**Kick-off memo: five-outlet oil distributor for central lubrication**

Builders of machine tools and packing machines want one block that takes oil from a central pump line and gives each of five bearings a fixed dose per pump cycle. We plan 20,000 blocks a year.

**Duty**
- Dose: 0.3 mL ±15% per outlet and cycle, with oil of 20 to 500 cSt, at -10 to 50 °C.
- The pump gives 1.2 to 1.5 MPa at the block for 15 s, then vents the line for at least 2 minutes. Up to 0.04 MPa stays in the vented line.
- Bearings and their tubes can push back with 0.3 MPa.
- Proof pressure is 2.25 MPa, with no leak.
- A blocked bearing must not stop the other four. A fitter must see which one is blocked without opening anything.

**Interfaces**
- Main line: 6 mm tube, M10x1 nuts with double-cone sleeves, connected from either side and on to the next block.
- Bearing lines: 4 mm tube, M8x1 with double-cone sleeves. We supply these nuts and sleeves.
- Mounting: a flat machine face with two M6 tapped holes 88 mm apart, for socket-head cap screws.
- Blocks ship with the main-line connections closed against dirt.

**Limits**
- 115 mm wide, 90 mm long and 20 mm high above the machine face, including anything that moves, without tubes.
- 350 g at most, as some blocks ride on moving slides.
- Factory cost: aim for 40 dollars.

**Shop and suppliers**
We have turning, milling, grinding, broaching and assembly in house. Regular suppliers cover sheet metal, plastics and rubber, forgings, extrusions, sand, investment and die castings, springs, deep-hole drilling, plating, seals and standard fittings.

## Design

## What the oil and the line demand

Viscosity varies 25:1, so the dose has to be a volume and not a flow for a set time. The line offers 1.2 MPa at worst, then almost nothing. The bearing still needs 0.3 MPa. Each outlet has to work alone and show that it works.

| Way of metering | Verdict |
|---|---|
| Calibrated orifice per outlet | Flow follows viscosity, so the dose would vary up to 25:1. Out. |
| Progressive divider, pistons in sequence | One blocked outlet stops the row. Out. |
| Piston driven by the line, delivering while the pump runs | Strong delivery, but the indicator passes through a chamber full of oil and needs its own pressure seal. Out. |
| Piston charged by the line, delivering by spring after venting | The back of the piston stays dry, so a plain pin can show its position. Chosen. |

## Fitting five stations between two screws

Separate injectors on a rail add five sealed joints. An M10 port needs about 13 mm of rail; under a 14.5 mm barrel that makes 27.5 mm, against 20 allowed. I choose one body with five barrels.

In each barrel the valve and piston lie in line. Side by side, a 10 mm bore, a 4 mm valve pocket and two 3 mm walls need 20 mm of pitch. The pitch is 16 mm: at 17 the room ahead of the end valve, 8.9 mm across, would break into the screw's counterbore. At 16 the wall there is about 1.7 mm.

## Dose, stroke and spring

A 10 mm bore and 3.8 mm stroke sweep 78.5 × 3.8 = 298 mm³. A 12 mm bore would leave only 1.25 mm of barrel wall. An 8 mm bore gets just 60 N from 1.2 MPa and needs a 6 mm stroke.

The stroke runs between hard stops: the piston's nose on the bore floor, and its stem's shoulder on the floor of the rear cap. Extra pressure or time adds no oil. A 3.5 mm pin on the stem is flush with the cap at rest and stands out 3.8 mm when charged.

The spring has to work between two limits. If the seal sticks, its friction is 18 N, so delivery needs at least 0.3 × 78.5 + 18 = 42 N at rest. With the stiffest valve lip as well, charging leaves 94 - 18 - 20 = 56 N, so I allow 55 N charged. A spring of 6 N/mm with 34 N at rest would miss both: it would deliver at only 0.20 MPa past a sticking seal, and reach 57 N charged.

The spring is therefore soft: 1 mm wire, 7.5 mm outside, 15.5 active coils, about 2.4 N/mm. Its free length is 43.4 mm, its fitted length 25.0 and its charged length 21.2, which gives 44 N and 53 N, each ±2 N. The rear cap stands 13 mm high to make room for it. Under a 7 mm cap the same wire would get down to 3.4 N/mm at best, which leaves nothing for the spring's tolerance.

- **Charging:** 1.2 MPa × 78.5 mm² = 94 N. The spring takes 53 N, seal friction an estimated 9 N and the valve about 9 N.
- **Delivery at the end of the stroke:** (44 - 9) / 78.5 = 0.45 MPa.

## One rubber part that switches the oil

A spool or two spring-loaded checks would need more pieces and bores. A loose umbrella valve does both jobs. Line pressure moves it 0.8 mm forward until its stem shuts the outlet. Oil then folds its skirt, passes it and fills the piston chamber. On venting, the skirt seals on the pocket wall, and the valve moves back, shuts the inlet and opens the outlet.

The chamber is reached by a 1.2 mm transfer hole, 15.5 mm long, over the cross gallery. Charging in 3 s means 0.1 mL/s, which costs about 0.014 MPa in this hole at 500 cSt (128µLQ/πd⁴). The gallery lies 1 mm below the barrel axes and the hole 4.5 mm above, leaving 2.9 mm between them. On the axis, the gallery would leave 1.9 mm.

## A body under 350 g, at 20,000 a year

The body weighs about 110 g in aluminium. In zinc the same shape would weigh some 270 g and put the block over 400 g. Milling from bar starts with about 280 g of aluminium and turns about 60% into chips. Die casting suits both the mass and the cost aim.

| Piece | Material | Process | What it asks of the shape |
|---|---|---|---|
| Body | aluminium A380 | die cast, machined from four sides, transfer holes gun-drilled | parting on the barrel axes, draft, cores from below to even out the metal |
| Outlet fitting ×5 | brass C360 | turned, key socket broached | pilot under the broach, thread run-out |
| Tube nut ×5 | brass C360 | turned, hexagon milled | cone in the tip |
| Rear cap ×5 | brass C360 | turned, hexagon milled | stroke stop cut in the collar's chucking |
| Piston ×5 | brass C360 | turned | pin, stem and lands on one axis |
| Umbrella valve ×5 | rubber NBR | compression moulded | no gate; parting clear of the lip |
| Spring ×5 | spring steel | coiled | closed ends |
| Port plug ×2 | LDPE | injection moulded | hollow stem, draft |

Bought: 7.1 × 1.6 nitrile O-rings, 12 × 14 × 1 soft aluminium washers, and DIN 3862 sleeves for 4 mm tube. Each block also gets a loose DIN 908 screw plug, M10x1, with a 10 × 13.5 × 1 soft aluminium washer.

## Getting tools to the outlets

An outside hexagon on the outlet fitting would add its height to the length. The fitting has an 8.1 mm hexagon socket in its mouth instead, wide enough for the M8 nut to pass. Its 14 mm flange clamps the washer. The nut ships finger tight with 1.5 mm in hand, which is 1.5 turns to close the sleeve.

## Order of assembly

1. Flush, wash and leak-test the body.
2. Fit the O-rings to the pistons and push these in from the rear.
3. Add the springs, then the caps with removable thread locker. Press each cap in with about 32 N until its thread catches.
4. Push the oiled valves in from the front, skirts toward the outlets.
5. Screw in the fittings with their washers. Test the doses and drain.
6. Add the sleeves, nuts and port plugs. Pack the screw plug and its washer with the block.

## Check against the brief

| Target | Verdict |
|---|---|
| 0.3 mL ±15% | Met by calculation if the piston makes its full stroke both ways and no oil creeps past the valve lip: 0.27 to 0.31 mL, with ±0.2 mm of stroke and up to 0.01 mL lost as the valve moves back |
| Full charge at 1.2 MPa in 15 s | To be tested with cold oil; force margin about 23 N, or 12 N with the stiffest valve lip. If the seal sticks as well, hardly any is left: 94 - 53 - 18 - 20 = 3 N, or 1 N with the strongest spring |
| Delivery against 0.3 MPa | To be tested with cold oil, within the 2 minutes of venting: 0.45 MPa calculated. If the seal sticks near the end, (44 - 18) / 78.5 = 0.33 MPa is left, or 0.31 with the weakest spring, so hardly any margin. Before release, the spring must pass both this test and the charging test. If it fails either, another spring alone will hardly help: the seal's friction must come down, or the stiffest lip's force, which for delivery also takes a stronger spring |
| 0.04 MPa left in the line | To be tested. It puts 3 N on a piston held by 44 N, but a soft valve lip may open at this pressure and let oil creep. The lip's spread must be narrowed until even the softest opens above 0.04 MPa |
| Proof 2.25 MPa | Stress is low: 2.25 × 6.05 / 1.2 = 11 MPa at the thinnest barrel wall. Tightness to be tested on every body, and on assembled blocks for the washers, O-rings and valves |
| -10 to 50 °C | To be tested; nitrile suits oil and range |
| Blocked outlet visible, others working | Others working: met, as the stations share only the gallery. Visible: to be tested, as the blocked station's pin stays out after venting only as long as the valve seals toward the gallery |
| Tube connections, M6 holes at 88 mm | Met: M10x1 ports and M8x1 seats after DIN 3854, holes at 2 × 44 = 88 mm |
| 115 × 90 × 20 mm | Met: 103.6 over the port plugs, or 106 with the screw plug in one port, 84.8 with pins out, 17.75 high |
| 350 g | Met: about 300 g |
| Connections closed in transit | Met by the plugs |
| 40 dollars | Not costed. The die-cast body, free-cutting brass and single moulded valve serve it, but gun drilling works against it. The whole block has to be costed before release |

Weak spots:

- **Thin inner walls.** The pocket is 1.9 mm from the transfer hole, and the port's tube socket 1.95 mm from the end bore. Die castings can be porous there and under the type plate, so leaking bodies go out for impregnation.
- **Gun drilling.** It roughly doubles the body's cost, by estimate. Ordinary twist drills don't reach the transfer holes.
- **Valve lip.** Moulding tolerance spreads its opening pressure from about 0.04 to 0.25 MPa, by estimate. This stays open until the moulder can hold a closer lip.
- **Port plugs.** They grip over a short length and hold no pressure. An unused port, as on the last block of a line, takes the metal screw plug and washer instead. These are packed loose, so the drawing below leaves them out.

design.py (build123d, millimetres) builds the pieces and their assembly, and ends with product, the parts list, where each made piece names the folder of its shop programs. Its other words: bodies: what moves as one, the first standing still; joins: how the copies of a body hold; joints: a tree, each at 0 in the pose drawn; holds_by: the pair that keeps a setting, or hand, or load; flexible: thin and springy; stops: copies that meet at the end of a range; springs: their two ends; order: each copy with the way it comes from, and how far; show: about six seconds of the product at work; stands: false if it is held, hung or bolted down; mounted: what a wall, door or bench holds; part_of: the larger machine; yearly: how many are made in a year; spec: the ratings, loads, sizes and flows of such a product; tolerances: datums, sizes and fits that matter, by piece.

FILE: design.py
"""Five-outlet volumetric oil distributor: pump pressure charges each piston, its spring delivers 0.3 mL."""
from math import pi, radians, tan

from build123d import *


# Body, outside. Origin on the front face and the middle barrel's axis; the die parts at z = 0.
WAYS, PITCH, LENGTH = 5, 16, 58
STATIONS = [PITCH * (i - (WAYS - 1) / 2) for i in range(WAYS)]
SPAN = PITCH * (WAYS - 1)
BARREL_D, BAND_D = 14.5, 17.5
AXIS_Z = 9  # above the ears' soles, which stand proud of the bands and alone bear on the machine
WEB, FRONT_WEB, REAR_WEB = (-5, 4), (-8, 5.5), (-8, 6.3)  # underside and top, between the barrels
FRONT_BAND, REAR_BAND = (2, 11.5), (46, 55.5)
PAD_Z, RELIEF_H, RELIEF_W = 7.5, 0.3, 0.5
RING_Y, RING_D = 5, 4.5
PLATE_Y, PLATE, FRAME = 22, (22, 7.5), (17, 5.5)
PORT_X, PORT_Y, BOSS_D = 50, 34.5, 16.5
BOSS_KNEE_X, BOSS_KNEE_R, BOSS_ROOT_X, BOSS_ROOT_D = 41, 3, 34, 9.5
EAR_X, EAR_Y, EAR_D, EAR_TOP = 44, 21, 14, 2.5
BOLT_D, BOLT_HEAD_D, BOLT_SEAT_Z = 6.8, 11.4, -2.5  # for ISO 4762 M6
SAVER_W, SAVER_Z, SAVERS = 3.2, -4, ((5, 14.5), (38.5, 52.5))  # cored between the barrels from below
WELL_Z, WELL_R, WELL = 1, 1.4, ((SAVER_W, 16.5, 26), (9, 26, 31))  # width, start and end of the deep cores that thin the metal before the gallery
DRAFT, CORE_DRAFT = 1.5, 3
LARGE_R, BLEND_R, EDGE_R = 1.5, 0.8, 0.5

# Threads: ISO 261 fine. Outside threads run out without a relief; inside ones are drawn to the tip of the tap
M12, M10, M8, THREAD_PITCH = 12, 10, 8, 1
M12_DRILL, M10_DRILL, M8_DRILL = (d - THREAD_PITCH for d in (M12, M10, M8))
RUN_OUT, THREAD_CHAMFER, MOUTH_D = 1.5, 0.7, 12.1  # the barrels' plain mouths take the run-outs
TAP_LEAD, TAP_ROOM = 1.5, 1.5  # of a bottoming tap, form E; under its tip
CONE, DRILL_POINT, BREAK = 30, 140, 0.3  # half angle of sleeve seats and lead-ins; drills; broken edges

# Body, inside. The gallery lies low and the transfer holes pass high over it
PORT_THREAD, PORT_SEAT_D, PORT_TUBE_D, PORT_DEPTH = 7 + TAP_LEAD, 7.5, 6.1, 14  # M10x1, 6 mm tube, after DIN 3854
GALLERY_D, GALLERY_Z, INLET_D, INLET_END = 4, -1, 2.5, 34
FRONT_THREAD, FRONT_FLOOR = 11.5 + TAP_LEAD, 15
ROOM_D, ROOM_Z, ROOM_FLOOR = 8.9, 1, 24  # before the valve: narrow beside the ears' counterbores, high over the transfer hole
POCKET_D, POCKET_FLOOR, FUNNEL_D = 4, 31, 6.2  # the funnel leads the valve in
BORE_D, BORE_FLOOR, LEAD_IN_D, REAR_THREAD = 10, 39.5, 10.8, 6.5 + TAP_LEAD
TRANSFER_D, TRANSFER_Z, TRANSFER_END = 1.2, 4.5, BORE_FLOOR + 0.5
STROKE, VALVE_LIFT, VALVE_L = 3.8, 0.8, 3.7  # the stroke sweeps 0.3 mL

# Outlet fitting, tightened to 8 Nm by an 8 mm key, and its washer
WASHER_D, WASHER_BORE, WASHER_T = 14, 12.2, 1
FLANGE_D, FLANGE_T, FLANGE_H, FLANGE_TOP_D = 14, 1.2, 1.8, 10.5
KEY_AF, KEY_DEPTH, KEY_PILOT_D, KEY_PILOT_L = 8.1, 3, 8.2, 3.5
OUTLET_THREAD, OUTLET_SEAT_D, OUTLET_TUBE_D, OUTLET_DEPTH = 10 + TAP_LEAD, 5.5, 4.1, 16.5  # M8x1, 4 mm tube, seat after DIN 3854
SHANK_L, SPIGOT_D, NOSE_D, NOSE_GAP, SEAT_D = 12, 10.5, 6.2, 0.8, 2.4
SPIGOT_L, NOSE_L = (WASHER_T + floor - NOSE_GAP for floor in (FRONT_FLOOR, ROOM_FLOOR))
SEAT_L = WASHER_T + POCKET_FLOOR - VALVE_L - VALVE_LIFT
PASSAGE_D, SEAT_HOLE_D, SEAT_HOLE_L = 3, 1, 2

# Tube nut and double-cone sleeve, finger tight; the nut has 1.5 turns in hand to close the sleeve, at 4 Nm at most
NUT_AF, NUT_H, NUT_CORNER_D, NUT_CROWN_D, NUT_GAP, HEX_CHAMFER = 10, 5.7, 11.4, 9.8, 1.5, 0.5
GUARD_D, GUARD_MOUTH_D = 6, 7.2  # the mouth takes the tube's spring guard
GUARD_L, NUT_TIP_D, NUT_TIP_L = 4.8, 6.6, 1.2
SLEEVE_D, SLEEVE_END_D, SLEEVE_L = 6, 4.5, 4.5  # after DIN 3862
SLEEVE_SUNK = (OUTLET_SEAT_D - SLEEVE_END_D) / 2 / tan(radians(CONE))
SLEEVE_AT = FLANGE_H - OUTLET_THREAD - TAP_ROOM - SLEEVE_SUNK
NUT_AT = FLANGE_H + NUT_GAP
NUT_SHANK_L = NUT_AT - SLEEVE_AT - SLEEVE_L + SLEEVE_SUNK
NUT_TURNS = (-5, 30, 15, 30, 0)  # where each hexagon comes tight

# Rear cap, tightened to 5 Nm; the hexagons of cap and nut may be 0.16 under size, and never over
CAP_AF, CAP_H, CAP_CROWN_D, CAP_CORNER_D = 11, 13, 10.8, 12.5  # high enough for a soft spring
COLLAR_D, COLLAR_T, COLLAR_H = 14, 1, 1.8
CAP_SHANK_L, CAP_BORE_D, CAP_WALL, PIN_HOLE_D = REAR_THREAD - TAP_LEAD, 8, 1.5, 3.7
CAP_TURNS = (30, 30, 0, 5, -10)

# Piston, seal and spring
PISTON_D, PISTON_L, STOP_D, STOP_L = 9.9, 5, 5, 0.5
ORING_BORE, ORING_CORD, GROOVE_D, GROOVE_AT, GROOVE_W = 7.1, 1.6, 7.4, 1.7, 2  # 12 to 22% squeeze
STEM_D, PIN_D = 5, 3.5
PIN_END = LENGTH + CAP_H - BORE_FLOOR
STEM_END = PIN_END - CAP_WALL - STROKE
SPRING_D, SPRING_WIRE, SPRING_COILS, SPRING_FREE = 7.5, 1, 15.5, 43.4  # 44 N at rest, 53 N charged
SPRING_L = PIN_END - CAP_WALL - PISTON_L

# Umbrella valve, 70 Shore A: the lip lifts at about 1.2 bar
VALVE_BASE_D, VALVE_BASE_L, VALVE_STEM_D = 3.5, 1, 1.7
SKIRT_ROOT, SKIRT_ROOT_D, SKIRT_BORE = 1.6, 2.1, 2.4
LIP_D, LIP_AT, LIP_L, LIP_T = 4.3, 3.2, 0.8, 0.25  # as moulded; it presses on the pocket's wall
SKIRT_END, SKIRT_END_D = 3.3, 4  # in front of the lip, so that the flash stays off the wall

# Push-in shipping plug: it holds no pressure, and is lifted out by the bevel under its rim
PLUG_D, PLUG_T, PLUG_DOME = 12.5, 1.3, 0.5
PLUG_SEAT_D, PLUG_BEVEL = 10.8, 0.5
PLUG_L, PLUG_ROOT_D, PLUG_GRIP_D, PLUG_GRIP_L, PLUG_BORE_D = 13.8, 6.8, 6.3, 3, 4.5  # as moulded; the thin stem is squeezed in the tube socket


def taper(length, angle=CORE_DRAFT):
    """How much a drafted diameter changes over a length."""
    return 2 * length * tan(radians(angle))


def cone_depth(large, small, half_angle=CONE):
    """Length of a seat, lead-in or drill point between two diameters."""
    return (large - small) / 2 / tan(radians(half_angle))


def turned(points, plane=Plane.XZ):
    """A solid of revolution about the plane's y axis, from (diameter, height) points."""
    with BuildPart() as solid:
        with BuildSketch(plane):
            with BuildLine():
                Polyline([(d / 2, h) for d, h in points], close=True)
            make_face()
        revolve(axis=Axis(plane.origin, plane.y_dir))
    return solid.part


def tube_port(mouth, d, thread, seat_d, tube_d, depth):
    """Outline of a compression port below its mouth: thread, cone for the sleeve, socket for the tube."""
    drill, floor = d - THREAD_PITCH, thread + TAP_ROOM
    steps = [(0, 0), (d, 0), (d, thread), (drill, thread), (drill, floor), (seat_d, floor),
             (tube_d, floor + cone_depth(seat_d, tube_d)), (tube_d, depth), (0, depth)]
    return [(across, mouth - down) for across, down in steps]


def barrel_thread(mouth, way, thread, floor):
    """Outline of a barrel's M12x1 end, from its face to the floor of the tap's hole."""
    steps = [(0, 0), (MOUTH_D, 0), (MOUTH_D, RUN_OUT), (M12, RUN_OUT), (M12, thread), (M12_DRILL, thread), (M12_DRILL, floor)]
    return [(across, mouth + way * down) for across, down in steps]


def port_plane(side):
    """A plane whose y axis runs out through the left (-1) or right (1) port."""
    return Plane((0, PORT_Y, 0), x_dir=(0, -side, 0), z_dir=(0, 0, 1))


def barrels(d, web, ends, edge_r=0, pads=False):
    """The row of barrels and the web between them, between two places along y."""
    with BuildPart() as block:
        with BuildSketch(Plane.XZ.offset(-ends[1])) as outline:
            with Locations((0, sum(web) / 2)):
                Rectangle(SPAN, web[1] - web[0])
            with GridLocations(PITCH, 0, WAYS, 1):
                Circle(d / 2)
            fillet(outline.vertices().filter_by_position(Axis.X, -SPAN / 2, SPAN / 2), LARGE_R)
            if pads:
                with Locations((0, PAD_Z + d / 2)):
                    Rectangle(SPAN + d, d, mode=Mode.SUBTRACT)
                fillet(outline.vertices().group_by(Axis.Y)[-1], BLEND_R)
        extrude(amount=ends[1] - ends[0])
        if edge_r:
            fillet(block.faces().filter_by(Axis.Y).edges(), edge_r)
    return block.part


def port_boss(side):
    with BuildPart() as boss:
        add(turned([(0, BOSS_ROOT_X), (BOSS_ROOT_D, BOSS_ROOT_X), (BOSS_D, BOSS_KNEE_X), (BOSS_D, PORT_X), (0, PORT_X)], port_plane(side)))
        fillet(boss.edges().filter_by(GeomType.CIRCLE).sort_by(Axis.X)[1], BOSS_KNEE_R)
    return boss.part


def ears():
    with BuildPart() as pair:
        with BuildSketch() as outline:
            with Locations((0, EAR_Y)):
                SlotCenterToCenter(2 * EAR_X, EAR_D)
                Rectangle(SPAN + BARREL_D / 2, EAR_D, mode=Mode.SUBTRACT)
        extrude(amount=AXIS_Z, taper=DRAFT)
        mirror(about=Plane.XY, mode=Mode.REPLACE)
        extrude(outline.sketch, EAR_TOP, taper=DRAFT)
        fillet(pair.edges().group_by(Axis.Z)[-1], EDGE_R)
    return pair.part


def type_plate():
    with BuildPart() as plate:
        with BuildSketch():
            with Locations((0, PLATE_Y)):
                RectangleRounded(*PLATE, LARGE_R)
        extrude(amount=PAD_Z, taper=DRAFT)
        fillet(plate.edges().group_by(Axis.Z)[-1], BLEND_R)
    return plate.part


def bolt_holes():
    """The cored and counterbored mounting holes, which widen upward."""
    hole = turned([(0, -AXIS_Z), (BOLT_D, -AXIS_Z), (BOLT_D + taper(AXIS_Z + BOLT_SEAT_Z), BOLT_SEAT_Z),
                   (BOLT_HEAD_D, BOLT_SEAT_Z), (BOLT_HEAD_D + taper(AXIS_Z - BOLT_SEAT_Z), AXIS_Z), (0, AXIS_Z)])
    return [Pos(side * EAR_X, EAR_Y) * hole for side in (-1, 1)]


def casting():
    """The outside of the body."""
    with BuildPart() as cast:
        add(barrels(BARREL_D, WEB, (0, LENGTH)))
        # Port bosses, ears, bands and type plate blend into the barrels
        add([port_boss(side) for side in (-1, 1)])
        fillet(cast.edges(Select.NEW), LARGE_R)
        add(ears())
        fillet(cast.edges(Select.NEW), BLEND_R)
        add(barrels(BAND_D, REAR_WEB, REAR_BAND, EDGE_R))
        fillet(cast.edges(Select.NEW), BLEND_R)
        add(barrels(BAND_D, FRONT_WEB, FRONT_BAND, EDGE_R, pads=True))
        fillet(cast.edges(Select.NEW), EDGE_R)
        add(type_plate())
        fillet(cast.edges(Select.NEW), BLEND_R)
        add(bolt_holes(), mode=Mode.SUBTRACT)
        # Rings on the pads, frame on the plate
        with BuildSketch(Plane.XY.offset(PAD_Z)):
            with Locations([(x, RING_Y) for x in STATIONS]):
                Circle(RING_D / 2)
                Circle(RING_D / 2 - RELIEF_W, mode=Mode.SUBTRACT)
            with Locations((0, PLATE_Y)):
                Rectangle(*FRAME)
                Rectangle(*(side - 2 * RELIEF_W for side in FRAME), mode=Mode.SUBTRACT)
        extrude(amount=RELIEF_H)
        # Metal savers and wells keep the walls even
        valleys = [x + PITCH / 2 for x in STATIONS[:-1]]
        with BuildSketch(Plane.XY.offset(-AXIS_Z)):
            for start, end in SAVERS:
                with Locations([(x, (start + end) / 2) for x in valleys]):
                    SlotOverall(end - start, SAVER_W, rotation=90)
        extrude(amount=AXIS_Z + SAVER_Z, taper=CORE_DRAFT, mode=Mode.SUBTRACT)
        fillet(cast.edges(Select.LAST).group_by(Axis.Z)[-1], BLEND_R)
        with BuildSketch(Plane.XY.offset(-AXIS_Z)) as wells:
            for width, start, end in WELL:
                with Locations([(x, (start + end) / 2) for x in valleys]):
                    Rectangle(width, end - start)
            fillet(wells.vertices(), WELL_R)
        extrude(amount=AXIS_Z + WELL_Z, taper=CORE_DRAFT, mode=Mode.SUBTRACT)
        fillet(cast.edges(Select.LAST).group_by(Axis.Z)[-1], BLEND_R)
    return cast.part


def make_body():
    bore_mouth = LENGTH - REAR_THREAD - TAP_ROOM
    fitting_side = [*barrel_thread(0, 1, FRONT_THREAD, FRONT_FLOOR), (0, FRONT_FLOOR)]
    pocket = [(0, ROOM_FLOOR), (FUNNEL_D, ROOM_FLOOR), (POCKET_D, ROOM_FLOOR + cone_depth(FUNNEL_D, POCKET_D)),
              (POCKET_D, POCKET_FLOOR), (INLET_D, POCKET_FLOOR), (INLET_D, INLET_END), (0, INLET_END)]
    piston_side = [*barrel_thread(LENGTH, -1, REAR_THREAD, REAR_THREAD + TAP_ROOM), (LEAD_IN_D, bore_mouth),
                   (BORE_D, bore_mouth - cone_depth(LEAD_IN_D, BORE_D)), (BORE_D, BORE_FLOOR), (0, BORE_FLOOR)]
    port = tube_port(PORT_X, M10, PORT_THREAD, PORT_SEAT_D, PORT_TUBE_D, PORT_DEPTH)
    with BuildPart() as body:
        add(casting())
        for side in (-1, 1):
            add(turned(port, port_plane(side)), mode=Mode.SUBTRACT)
        with Locations((0, PORT_Y, GALLERY_Z)):
            Cylinder(GALLERY_D / 2, 2 * PORT_X, rotation=(0, 90, 0), mode=Mode.SUBTRACT)
        bores = [turned(outline, Plane.XY) for outline in (fitting_side, pocket, piston_side)]
        with GridLocations(PITCH, 0, WAYS, 1):
            add(bores, mode=Mode.SUBTRACT)
        for d, z, start, end in ((ROOM_D, ROOM_Z, FRONT_FLOOR, ROOM_FLOOR), (TRANSFER_D, TRANSFER_Z, ROOM_FLOOR, TRANSFER_END)):
            with BuildSketch(Plane.XZ.offset(-end)):
                with Locations([(x, z) for x in STATIONS]):
                    Circle(d / 2)
            extrude(amount=end - start, mode=Mode.SUBTRACT)
    return body.part


def make_outlet_fitting():
    """Origin under the flange; the valve's outlet seat stands on the nose, and the plain shank centres the washer."""
    with BuildPart() as fitting:
        add(turned([(0, -SEAT_L), (SEAT_D, -SEAT_L), (SEAT_D, -NOSE_L),
                    (NOSE_D - 2 * BREAK, -NOSE_L), (NOSE_D, BREAK - NOSE_L), (NOSE_D, -SPIGOT_L), (SPIGOT_D, -SPIGOT_L), (SPIGOT_D, -SHANK_L),
                    (M12, THREAD_CHAMFER - SHANK_L), (M12, 0), (FLANGE_D, 0), (FLANGE_D, FLANGE_T), (FLANGE_TOP_D, FLANGE_H), (0, FLANGE_H)]))
        add(turned(tube_port(FLANGE_H, M8, OUTLET_THREAD, OUTLET_SEAT_D, OUTLET_TUBE_D, OUTLET_DEPTH)), mode=Mode.SUBTRACT)
        add(turned([(0, 0), (PASSAGE_D, 0), (PASSAGE_D, SEAT_HOLE_L - NOSE_L),
                    (0, SEAT_HOLE_L - NOSE_L - cone_depth(PASSAGE_D, 0, DRILL_POINT / 2))]), mode=Mode.SUBTRACT)
        Hole(SEAT_HOLE_D / 2)
        with Locations((0, 0, FLANGE_H)):
            Hole(KEY_PILOT_D / 2, KEY_PILOT_L)
        with BuildSketch(Plane.XY.offset(FLANGE_H)):
            RegularPolygon(KEY_AF / 2, 6, major_radius=False)
        extrude(amount=-KEY_DEPTH, mode=Mode.SUBTRACT)
    return fitting.part


def make_tube_nut():
    """Origin under the hexagon; the cone in its tip closes the sleeve on the tube."""
    tip = -NUT_SHANK_L
    with BuildPart() as nut:
        add(turned([(0, tip), (NUT_TIP_D, tip), (NUT_TIP_D, tip + NUT_TIP_L), (M8, tip + NUT_TIP_L + THREAD_CHAMFER), (M8, 0), (NUT_CROWN_D, 0),
                    (NUT_CORNER_D, HEX_CHAMFER), (NUT_CORNER_D, NUT_H - HEX_CHAMFER), (NUT_CROWN_D, NUT_H), (0, NUT_H)]))
        with BuildSketch():
            Circle(NUT_AF)
            RegularPolygon(NUT_AF / 2, 6, major_radius=False, mode=Mode.SUBTRACT)
        extrude(amount=NUT_H, mode=Mode.SUBTRACT)
        add(turned([(0, tip), (OUTLET_SEAT_D, tip), (OUTLET_TUBE_D, tip + cone_depth(OUTLET_SEAT_D, OUTLET_TUBE_D)),
                    (OUTLET_TUBE_D, NUT_H - GUARD_L - cone_depth(GUARD_D, OUTLET_TUBE_D, DRILL_POINT / 2)), (GUARD_D, NUT_H - GUARD_L),
                    (GUARD_D, NUT_H - cone_depth(GUARD_MOUTH_D, GUARD_D, 45)), (GUARD_MOUTH_D, NUT_H), (0, NUT_H)]), mode=Mode.SUBTRACT)
    return nut.part


def make_sleeve():
    cone = cone_depth(SLEEVE_D, SLEEVE_END_D)
    return turned([(OUTLET_TUBE_D, 0), (SLEEVE_END_D, 0), (SLEEVE_D, cone), (SLEEVE_D, SLEEVE_L - cone),
                   (SLEEVE_END_D, SLEEVE_L), (OUTLET_TUBE_D, SLEEVE_L)])


def make_rear_cap():
    """Origin under the collar; the floor of the bore seats the spring and ends the stroke."""
    with BuildPart() as cap:
        add(turned([(0, -CAP_SHANK_L), (M12 - 2 * THREAD_CHAMFER, -CAP_SHANK_L), (M12, THREAD_CHAMFER - CAP_SHANK_L), (M12, 0),
                    (COLLAR_D, 0), (COLLAR_D, COLLAR_T), (CAP_CORNER_D, COLLAR_H),
                    (CAP_CORNER_D, CAP_H - HEX_CHAMFER), (CAP_CROWN_D, CAP_H), (0, CAP_H)]))
        with BuildSketch(Plane.XY.offset(COLLAR_H)):
            Circle(CAP_AF)
            RegularPolygon(CAP_AF / 2, 6, major_radius=False, mode=Mode.SUBTRACT)
        extrude(amount=CAP_H, mode=Mode.SUBTRACT)
        with BuildSketch(Plane.XY.offset(-CAP_SHANK_L)):
            Circle(CAP_BORE_D / 2)
        extrude(amount=CAP_SHANK_L + CAP_H - CAP_WALL, mode=Mode.SUBTRACT)
        Hole(PIN_HOLE_D / 2)
    return cap.part


def make_piston():
    """Origin on the nose that rests on the bore's floor; stop stem and indicator pin are one with it."""
    with BuildPart() as piston:
        for d, start, end in ((STOP_D, 0, STOP_L), (PISTON_D, STOP_L, PISTON_L), (STEM_D, PISTON_L, STEM_END), (PIN_D, STEM_END, PIN_END)):
            with BuildSketch(Plane.XY.offset(start)):
                Circle(d / 2)
            extrude(amount=end - start)
        rims = piston.edges().filter_by(GeomType.CIRCLE)
        chamfer([*rims.group_by(SortBy.RADIUS)[-1], rims.sort_by(Axis.Z)[-1]], BREAK)
        with BuildSketch(Plane.XY.offset(GROOVE_AT)):
            Circle(PISTON_D / 2)
            Circle(GROOVE_D / 2, mode=Mode.SUBTRACT)
        extrude(amount=GROOVE_W, mode=Mode.SUBTRACT)
    return piston.part


def make_umbrella_valve():
    """Origin on the back, which shuts the inlet; the stem shuts the outlet; the skirt lets oil pass forward only."""
    with BuildPart() as valve:
        add(turned([(0, 0), (VALVE_BASE_D, 0), (VALVE_BASE_D, VALVE_BASE_L), (LIP_D, LIP_AT), (SKIRT_END_D, SKIRT_END),
                    (SKIRT_END_D - 2 * LIP_T, SKIRT_END), (SKIRT_BORE, LIP_AT - LIP_L), (SKIRT_ROOT_D, SKIRT_ROOT), (0, SKIRT_ROOT)]))
        with BuildSketch():
            Circle(VALVE_STEM_D / 2)
        extrude(amount=VALVE_L)
    return valve.part


def make_port_plug():
    """Origin under the head; the hollow stem passes the thread and is squeezed in the tube socket."""
    outline = [(0, PLUG_T + PLUG_DOME), (0, 0), (PLUG_BORE_D - taper(PLUG_L, DRAFT), 0), (PLUG_BORE_D, -PLUG_L),
               (PLUG_GRIP_D - 2 * BREAK, -PLUG_L), (PLUG_GRIP_D, BREAK - PLUG_L), (PLUG_GRIP_D, PLUG_GRIP_L - PLUG_L),
               (PLUG_ROOT_D, 0), (PLUG_SEAT_D, 0), (PLUG_D, PLUG_BEVEL), (PLUG_D, PLUG_T)]
    with BuildPart() as plug:
        with BuildSketch(Plane.XZ):
            with BuildLine():
                side = Polyline([(d / 2, h) for d, h in outline])
                TangentArc(side @ 0, side @ 1, tangent=(1, 0))
            make_face()
        revolve(axis=Axis.Z)
    return plug.part


def make_spring():
    with BuildPart() as spring:
        with BuildSketch():
            Circle(SPRING_D / 2)
            Circle(SPRING_D / 2 - SPRING_WIRE, mode=Mode.SUBTRACT)
        extrude(amount=SPRING_L)
    return spring.part


def make_sealing_washer():
    with BuildPart() as washer:
        with BuildSketch():
            Circle(WASHER_D / 2)
            Circle(WASHER_BORE / 2, mode=Mode.SUBTRACT)
        extrude(amount=WASHER_T)
    return washer.part


def make_o_ring():
    with BuildPart() as ring:
        Torus((GROOVE_D + ORING_CORD) / 2, ORING_CORD / 2)
    return ring.part


def row(y, way, turns=(0,) * WAYS):
    """A place on each barrel's axis, with the piece's z toward the front (-1) or the rear (1)."""
    return [Location((x, y, AXIS_Z), (-90 * way, 0, turn)) for x, turn in zip(STATIONS, turns)]


if __name__ == "__main__":
    body, fitting, cap, piston = make_body(), make_outlet_fitting(), make_rear_cap(), make_piston()
    valve, plug, spring = make_umbrella_valve(), make_port_plug(), make_spring()
    washer, o_ring, nut, sleeve = make_sealing_washer(), make_o_ring(), make_tube_nut(), make_sleeve()
    assembly = Compound(children=[
        Location((0, 0, AXIS_Z)) * body,  # Body-1
        *[place * fitting for place in row(-WASHER_T, -1)],  # Outlet fitting
        *[place * sleeve for place in row(-WASHER_T - SLEEVE_AT, -1)],  # Sleeve
        *[place * nut for place in row(-WASHER_T - NUT_AT, -1, NUT_TURNS)],  # Tube nut
        *[place * washer for place in row(0, -1)],  # Sealing washer
        *[place * valve for place in row(POCKET_FLOOR, -1)],  # Umbrella valve
        *[place * piston for place in row(BORE_FLOOR, 1)],  # Piston
        *[place * o_ring for place in row(BORE_FLOOR + GROOVE_AT + GROOVE_W / 2, 1)],  # O-ring
        *[place * spring for place in row(BORE_FLOOR + PISTON_L, 1)],  # Spring
        *[place * cap for place in row(LENGTH, 1, CAP_TURNS)],  # Rear cap
        *[Location((side * PORT_X, PORT_Y, AXIS_Z), (0, 90 * side, 0)) * plug for side in (-1, 1)],  # Port plug
    ])

NUMBERED = list(enumerate(STATIONS, 1))
PROOF_BAR, WORKING_BAR, CHARGING_BAR, DELIVERY_BAR = 22.5, 15, 12, 3
NEWTONS_PER_BAR = pi * BORE_D ** 2 / 40


def each(piece):
    return [f"{piece}-{n}" for n, _ in NUMBERED]


def thread(d, start, end, male=False):
    return {"male": male, "d": d, "pitch": THREAD_PITCH, "from": start, "to": end}


product = {
    "name": "Five-outlet volumetric oil distributor",
    "yearly": 20000,
    "part_of": "single-line central lubrication system",
    "stands": False,
    "mounted": ["Body-1"],
    "pieces": {
        # Each body is leak-tested at the proof pressure and porous ones are sent out for impregnation
        "Body": {"folder": "body", "material": "aluminium A380", "finish": "aluminium", "threads": [
            *[thread(M12, [x, RUN_OUT, 0], [x, FRONT_THREAD, 0]) for x in STATIONS],
            *[thread(M12, [x, LENGTH - RUN_OUT, 0], [x, LENGTH - REAR_THREAD, 0]) for x in STATIONS],
            *[thread(M10, [side * PORT_X, PORT_Y, 0], [side * (PORT_X - PORT_THREAD), PORT_Y, 0]) for side in (-1, 1)]]},
        "Outlet fitting": {"folder": "outlet_fitting", "material": "brass C360", "finish": "brass", "threads": [
            thread(M12, [0, 0, -RUN_OUT], [0, 0, -SHANK_L], male=True),
            thread(M8, [0, 0, FLANGE_H - KEY_PILOT_L], [0, 0, FLANGE_H - OUTLET_THREAD])]},
        "Tube nut": {"folder": "tube_nut", "material": "brass C360", "finish": "brass",
                     "threads": [thread(M8, [0, 0, -RUN_OUT], [0, 0, NUT_TIP_L - NUT_SHANK_L], male=True)]},
        "Rear cap": {"folder": "rear_cap", "material": "brass C360", "finish": "brass",
                     "threads": [thread(M12, [0, 0, -RUN_OUT], [0, 0, -CAP_SHANK_L], male=True)]},
        "Piston": {"folder": "piston", "material": "brass C360", "finish": "brass"},
        "Umbrella valve": {"folder": "umbrella_valve", "material": "rubber NBR", "finish": "black rubber"},
        "Spring": {"folder": "spring", "material": "spring steel", "finish": "steel"},
        "Port plug": {"folder": "port_plug", "material": "LDPE", "finish": "black plastic", "flexible": True},
        "Sleeve": {"bought": "double-cone sleeve DIN 3862 for 4 mm tube", "material": "brass", "finish": "brass", "grams": 0.4},
        "Sealing washer": {"bought": "sealing washer 12 x 14 x 1, soft aluminium", "material": "aluminium", "finish": "aluminium", "grams": 0.1},
        "O-ring": {"bought": f"ORING {ORING_BORE}x{ORING_CORD}", "material": "rubber NBR"},
    },
    "tolerances": {"Piston": {"features": [{"at": [0, 0, GROOVE_AT + GROOVE_W / 2], "d": GROOVE_D, "size": "js9", "ra": 1.6}]}},  # the O-ring's groove
    "bodies": {
        "block": ["Body-1"],
        **{f"valve {n}": [f"Umbrella valve-{n}"] for n, _ in NUMBERED},
        **{f"piston {n}": [f"Piston-{n}", f"O-ring-{n}"] for n, _ in NUMBERED},
    },
    "joins": [*[[cap, "Body-1", "glue"] for cap in each("Rear cap")],  # removable thread locker; the thread carries the load
              ["Port plug-1", "Body-1", "press"], ["Port plug-2", "Body-1", "press"]],
    "joints": [
        *[{"name": f"valve {n}", "type": "slide", "on": "block", "moves": f"valve {n}", "at": [x, POCKET_FLOOR - LIP_AT, AXIS_Z],
           "axis": [0, -1, 0], "range": [0, VALVE_LIFT], "holds_by": "load"} for n, x in NUMBERED],
        *[{"name": f"piston {n}", "type": "slide", "on": "block", "moves": f"piston {n}", "at": [x, BORE_FLOOR + GROOVE_AT, AXIS_Z],
           "axis": [0, 1, 0], "range": [0, STROKE]} for n, x in NUMBERED],
    ],
    "stops": [stop for n, _ in NUMBERED for stop in (
        {"joint": f"valve {n}", "at": 0, "between": [f"Umbrella valve-{n}", "Body-1"]},
        {"joint": f"valve {n}", "at": VALVE_LIFT, "between": [f"Umbrella valve-{n}", f"Outlet fitting-{n}"]},
        {"joint": f"piston {n}", "at": 0, "between": [f"Piston-{n}", "Body-1"]},
        {"joint": f"piston {n}", "at": STROKE, "between": [f"Piston-{n}", f"Rear cap-{n}"]})],
    "springs": [{"copy": f"Spring-{n}", "from": [f"piston {n}", [x, BORE_FLOOR + PISTON_L, AXIS_Z]],
                 "to": ["block", [x, BORE_FLOOR + PISTON_L + SPRING_L, AXIS_Z]]} for n, x in NUMBERED],
    "order": [
        {"put": ["Body-1"]},
        *[step for n, _ in NUMBERED for step in (
            {"group": f"sealed piston {n}", "steps": [{"put": [f"Piston-{n}"]}, {"put": [f"O-ring-{n}"], "from": [0, -1, 0], "travel": 5}]},
            {"put": [f"@sealed piston {n}"], "from": [0, 1, 0], "travel": 25})],
        {"put": each("Spring"), "from": [0, 1, 0], "travel": 30},
        {"put": each("Rear cap"), "from": [0, 1, 0], "travel": 25},
        {"put": each("Umbrella valve"), "from": [0, -1, 0], "travel": 35},
        *[step for n, _ in NUMBERED for step in (
            {"group": f"outlet {n}", "steps": [{"put": [f"Outlet fitting-{n}"]}, {"put": [f"Sealing washer-{n}"], "from": [0, 1, 0], "travel": 30}]},
            {"put": [f"@outlet {n}"], "from": [0, -1, 0], "travel": 30})],
        {"put": each("Sleeve"), "from": [0, -1, 0], "travel": 20},
        {"put": each("Tube nut"), "from": [0, -1, 0], "travel": 15},
        {"put": ["Port plug-1"], "from": [-1, 0, 0], "travel": 15},
        {"put": ["Port plug-2"], "from": [1, 0, 0], "travel": 15},
    ],
    "show": [  # pump on: the valves shut the outlets and the pistons charge; line vented: the springs deliver
        {"move": {f"{joint} {n}": to for n, _ in NUMBERED}, "seconds": seconds}
        for joint, to, seconds in (("valve", VALVE_LIFT, 0.5), ("piston", STROKE, 2), ("valve", 0, 0.5), ("piston", 0, 3))],
    "spec": {
        "size": [102, 81, AXIS_Z + BAND_D / 2],  # without the shipping plugs
        "grams": 300,
        "mates": [["Body-1", "M10x1"], ["Body-1", "holes 88"], *[[copy, "M8x1"] for copy in each("Outlet fitting")]],
        "loads": [{"in": "Body-1", "bar": PROOF_BAR}],
        "work": [  # the pump charges each piston; its spring alone delivers, against the bearing's back pressure
            {"drive": f"piston {n}", "out": f"piston {n}", "travel": STROKE, **force} for n, _ in NUMBERED
            for force in ({"by": "fluid", "rated": round(CHARGING_BAR * NEWTONS_PER_BAR)},
                          {"by": "spring", "newtons": round(DELIVERY_BAR * NEWTONS_PER_BAR)})],
        "flows": [  # the main line; from it past each skirt to the chamber; from each chamber to its outlet
            {"of": "mineral oil", "bar": WORKING_BAR, "in": [PORT_THREAD - PORT_X, PORT_Y, AXIS_Z],
             "out": [PORT_X - PORT_THREAD, PORT_Y, AXIS_Z], "bore": 4},
            *[{"of": "mineral oil", "bar": WORKING_BAR, "in": [PORT_THREAD - PORT_X, PORT_Y, AXIS_Z], "out": [x, BORE_FLOOR - 1, AXIS_Z + TRANSFER_Z],
               "open": {f"valve {n}": VALVE_LIFT}, "shut": {f"valve {n}": 0}} for n, x in NUMBERED],
            *[{"of": "mineral oil", "bar": WORKING_BAR, "in": [x, BORE_FLOOR - 1, AXIS_Z + TRANSFER_Z], "out": [x, -NUT_AT - NUT_H, AXIS_Z],
               "open": {f"valve {n}": 0}, "shut": {f"valve {n}": VALVE_LIFT}, "bore": 0.7} for n, x in NUMBERED]],
    },
}
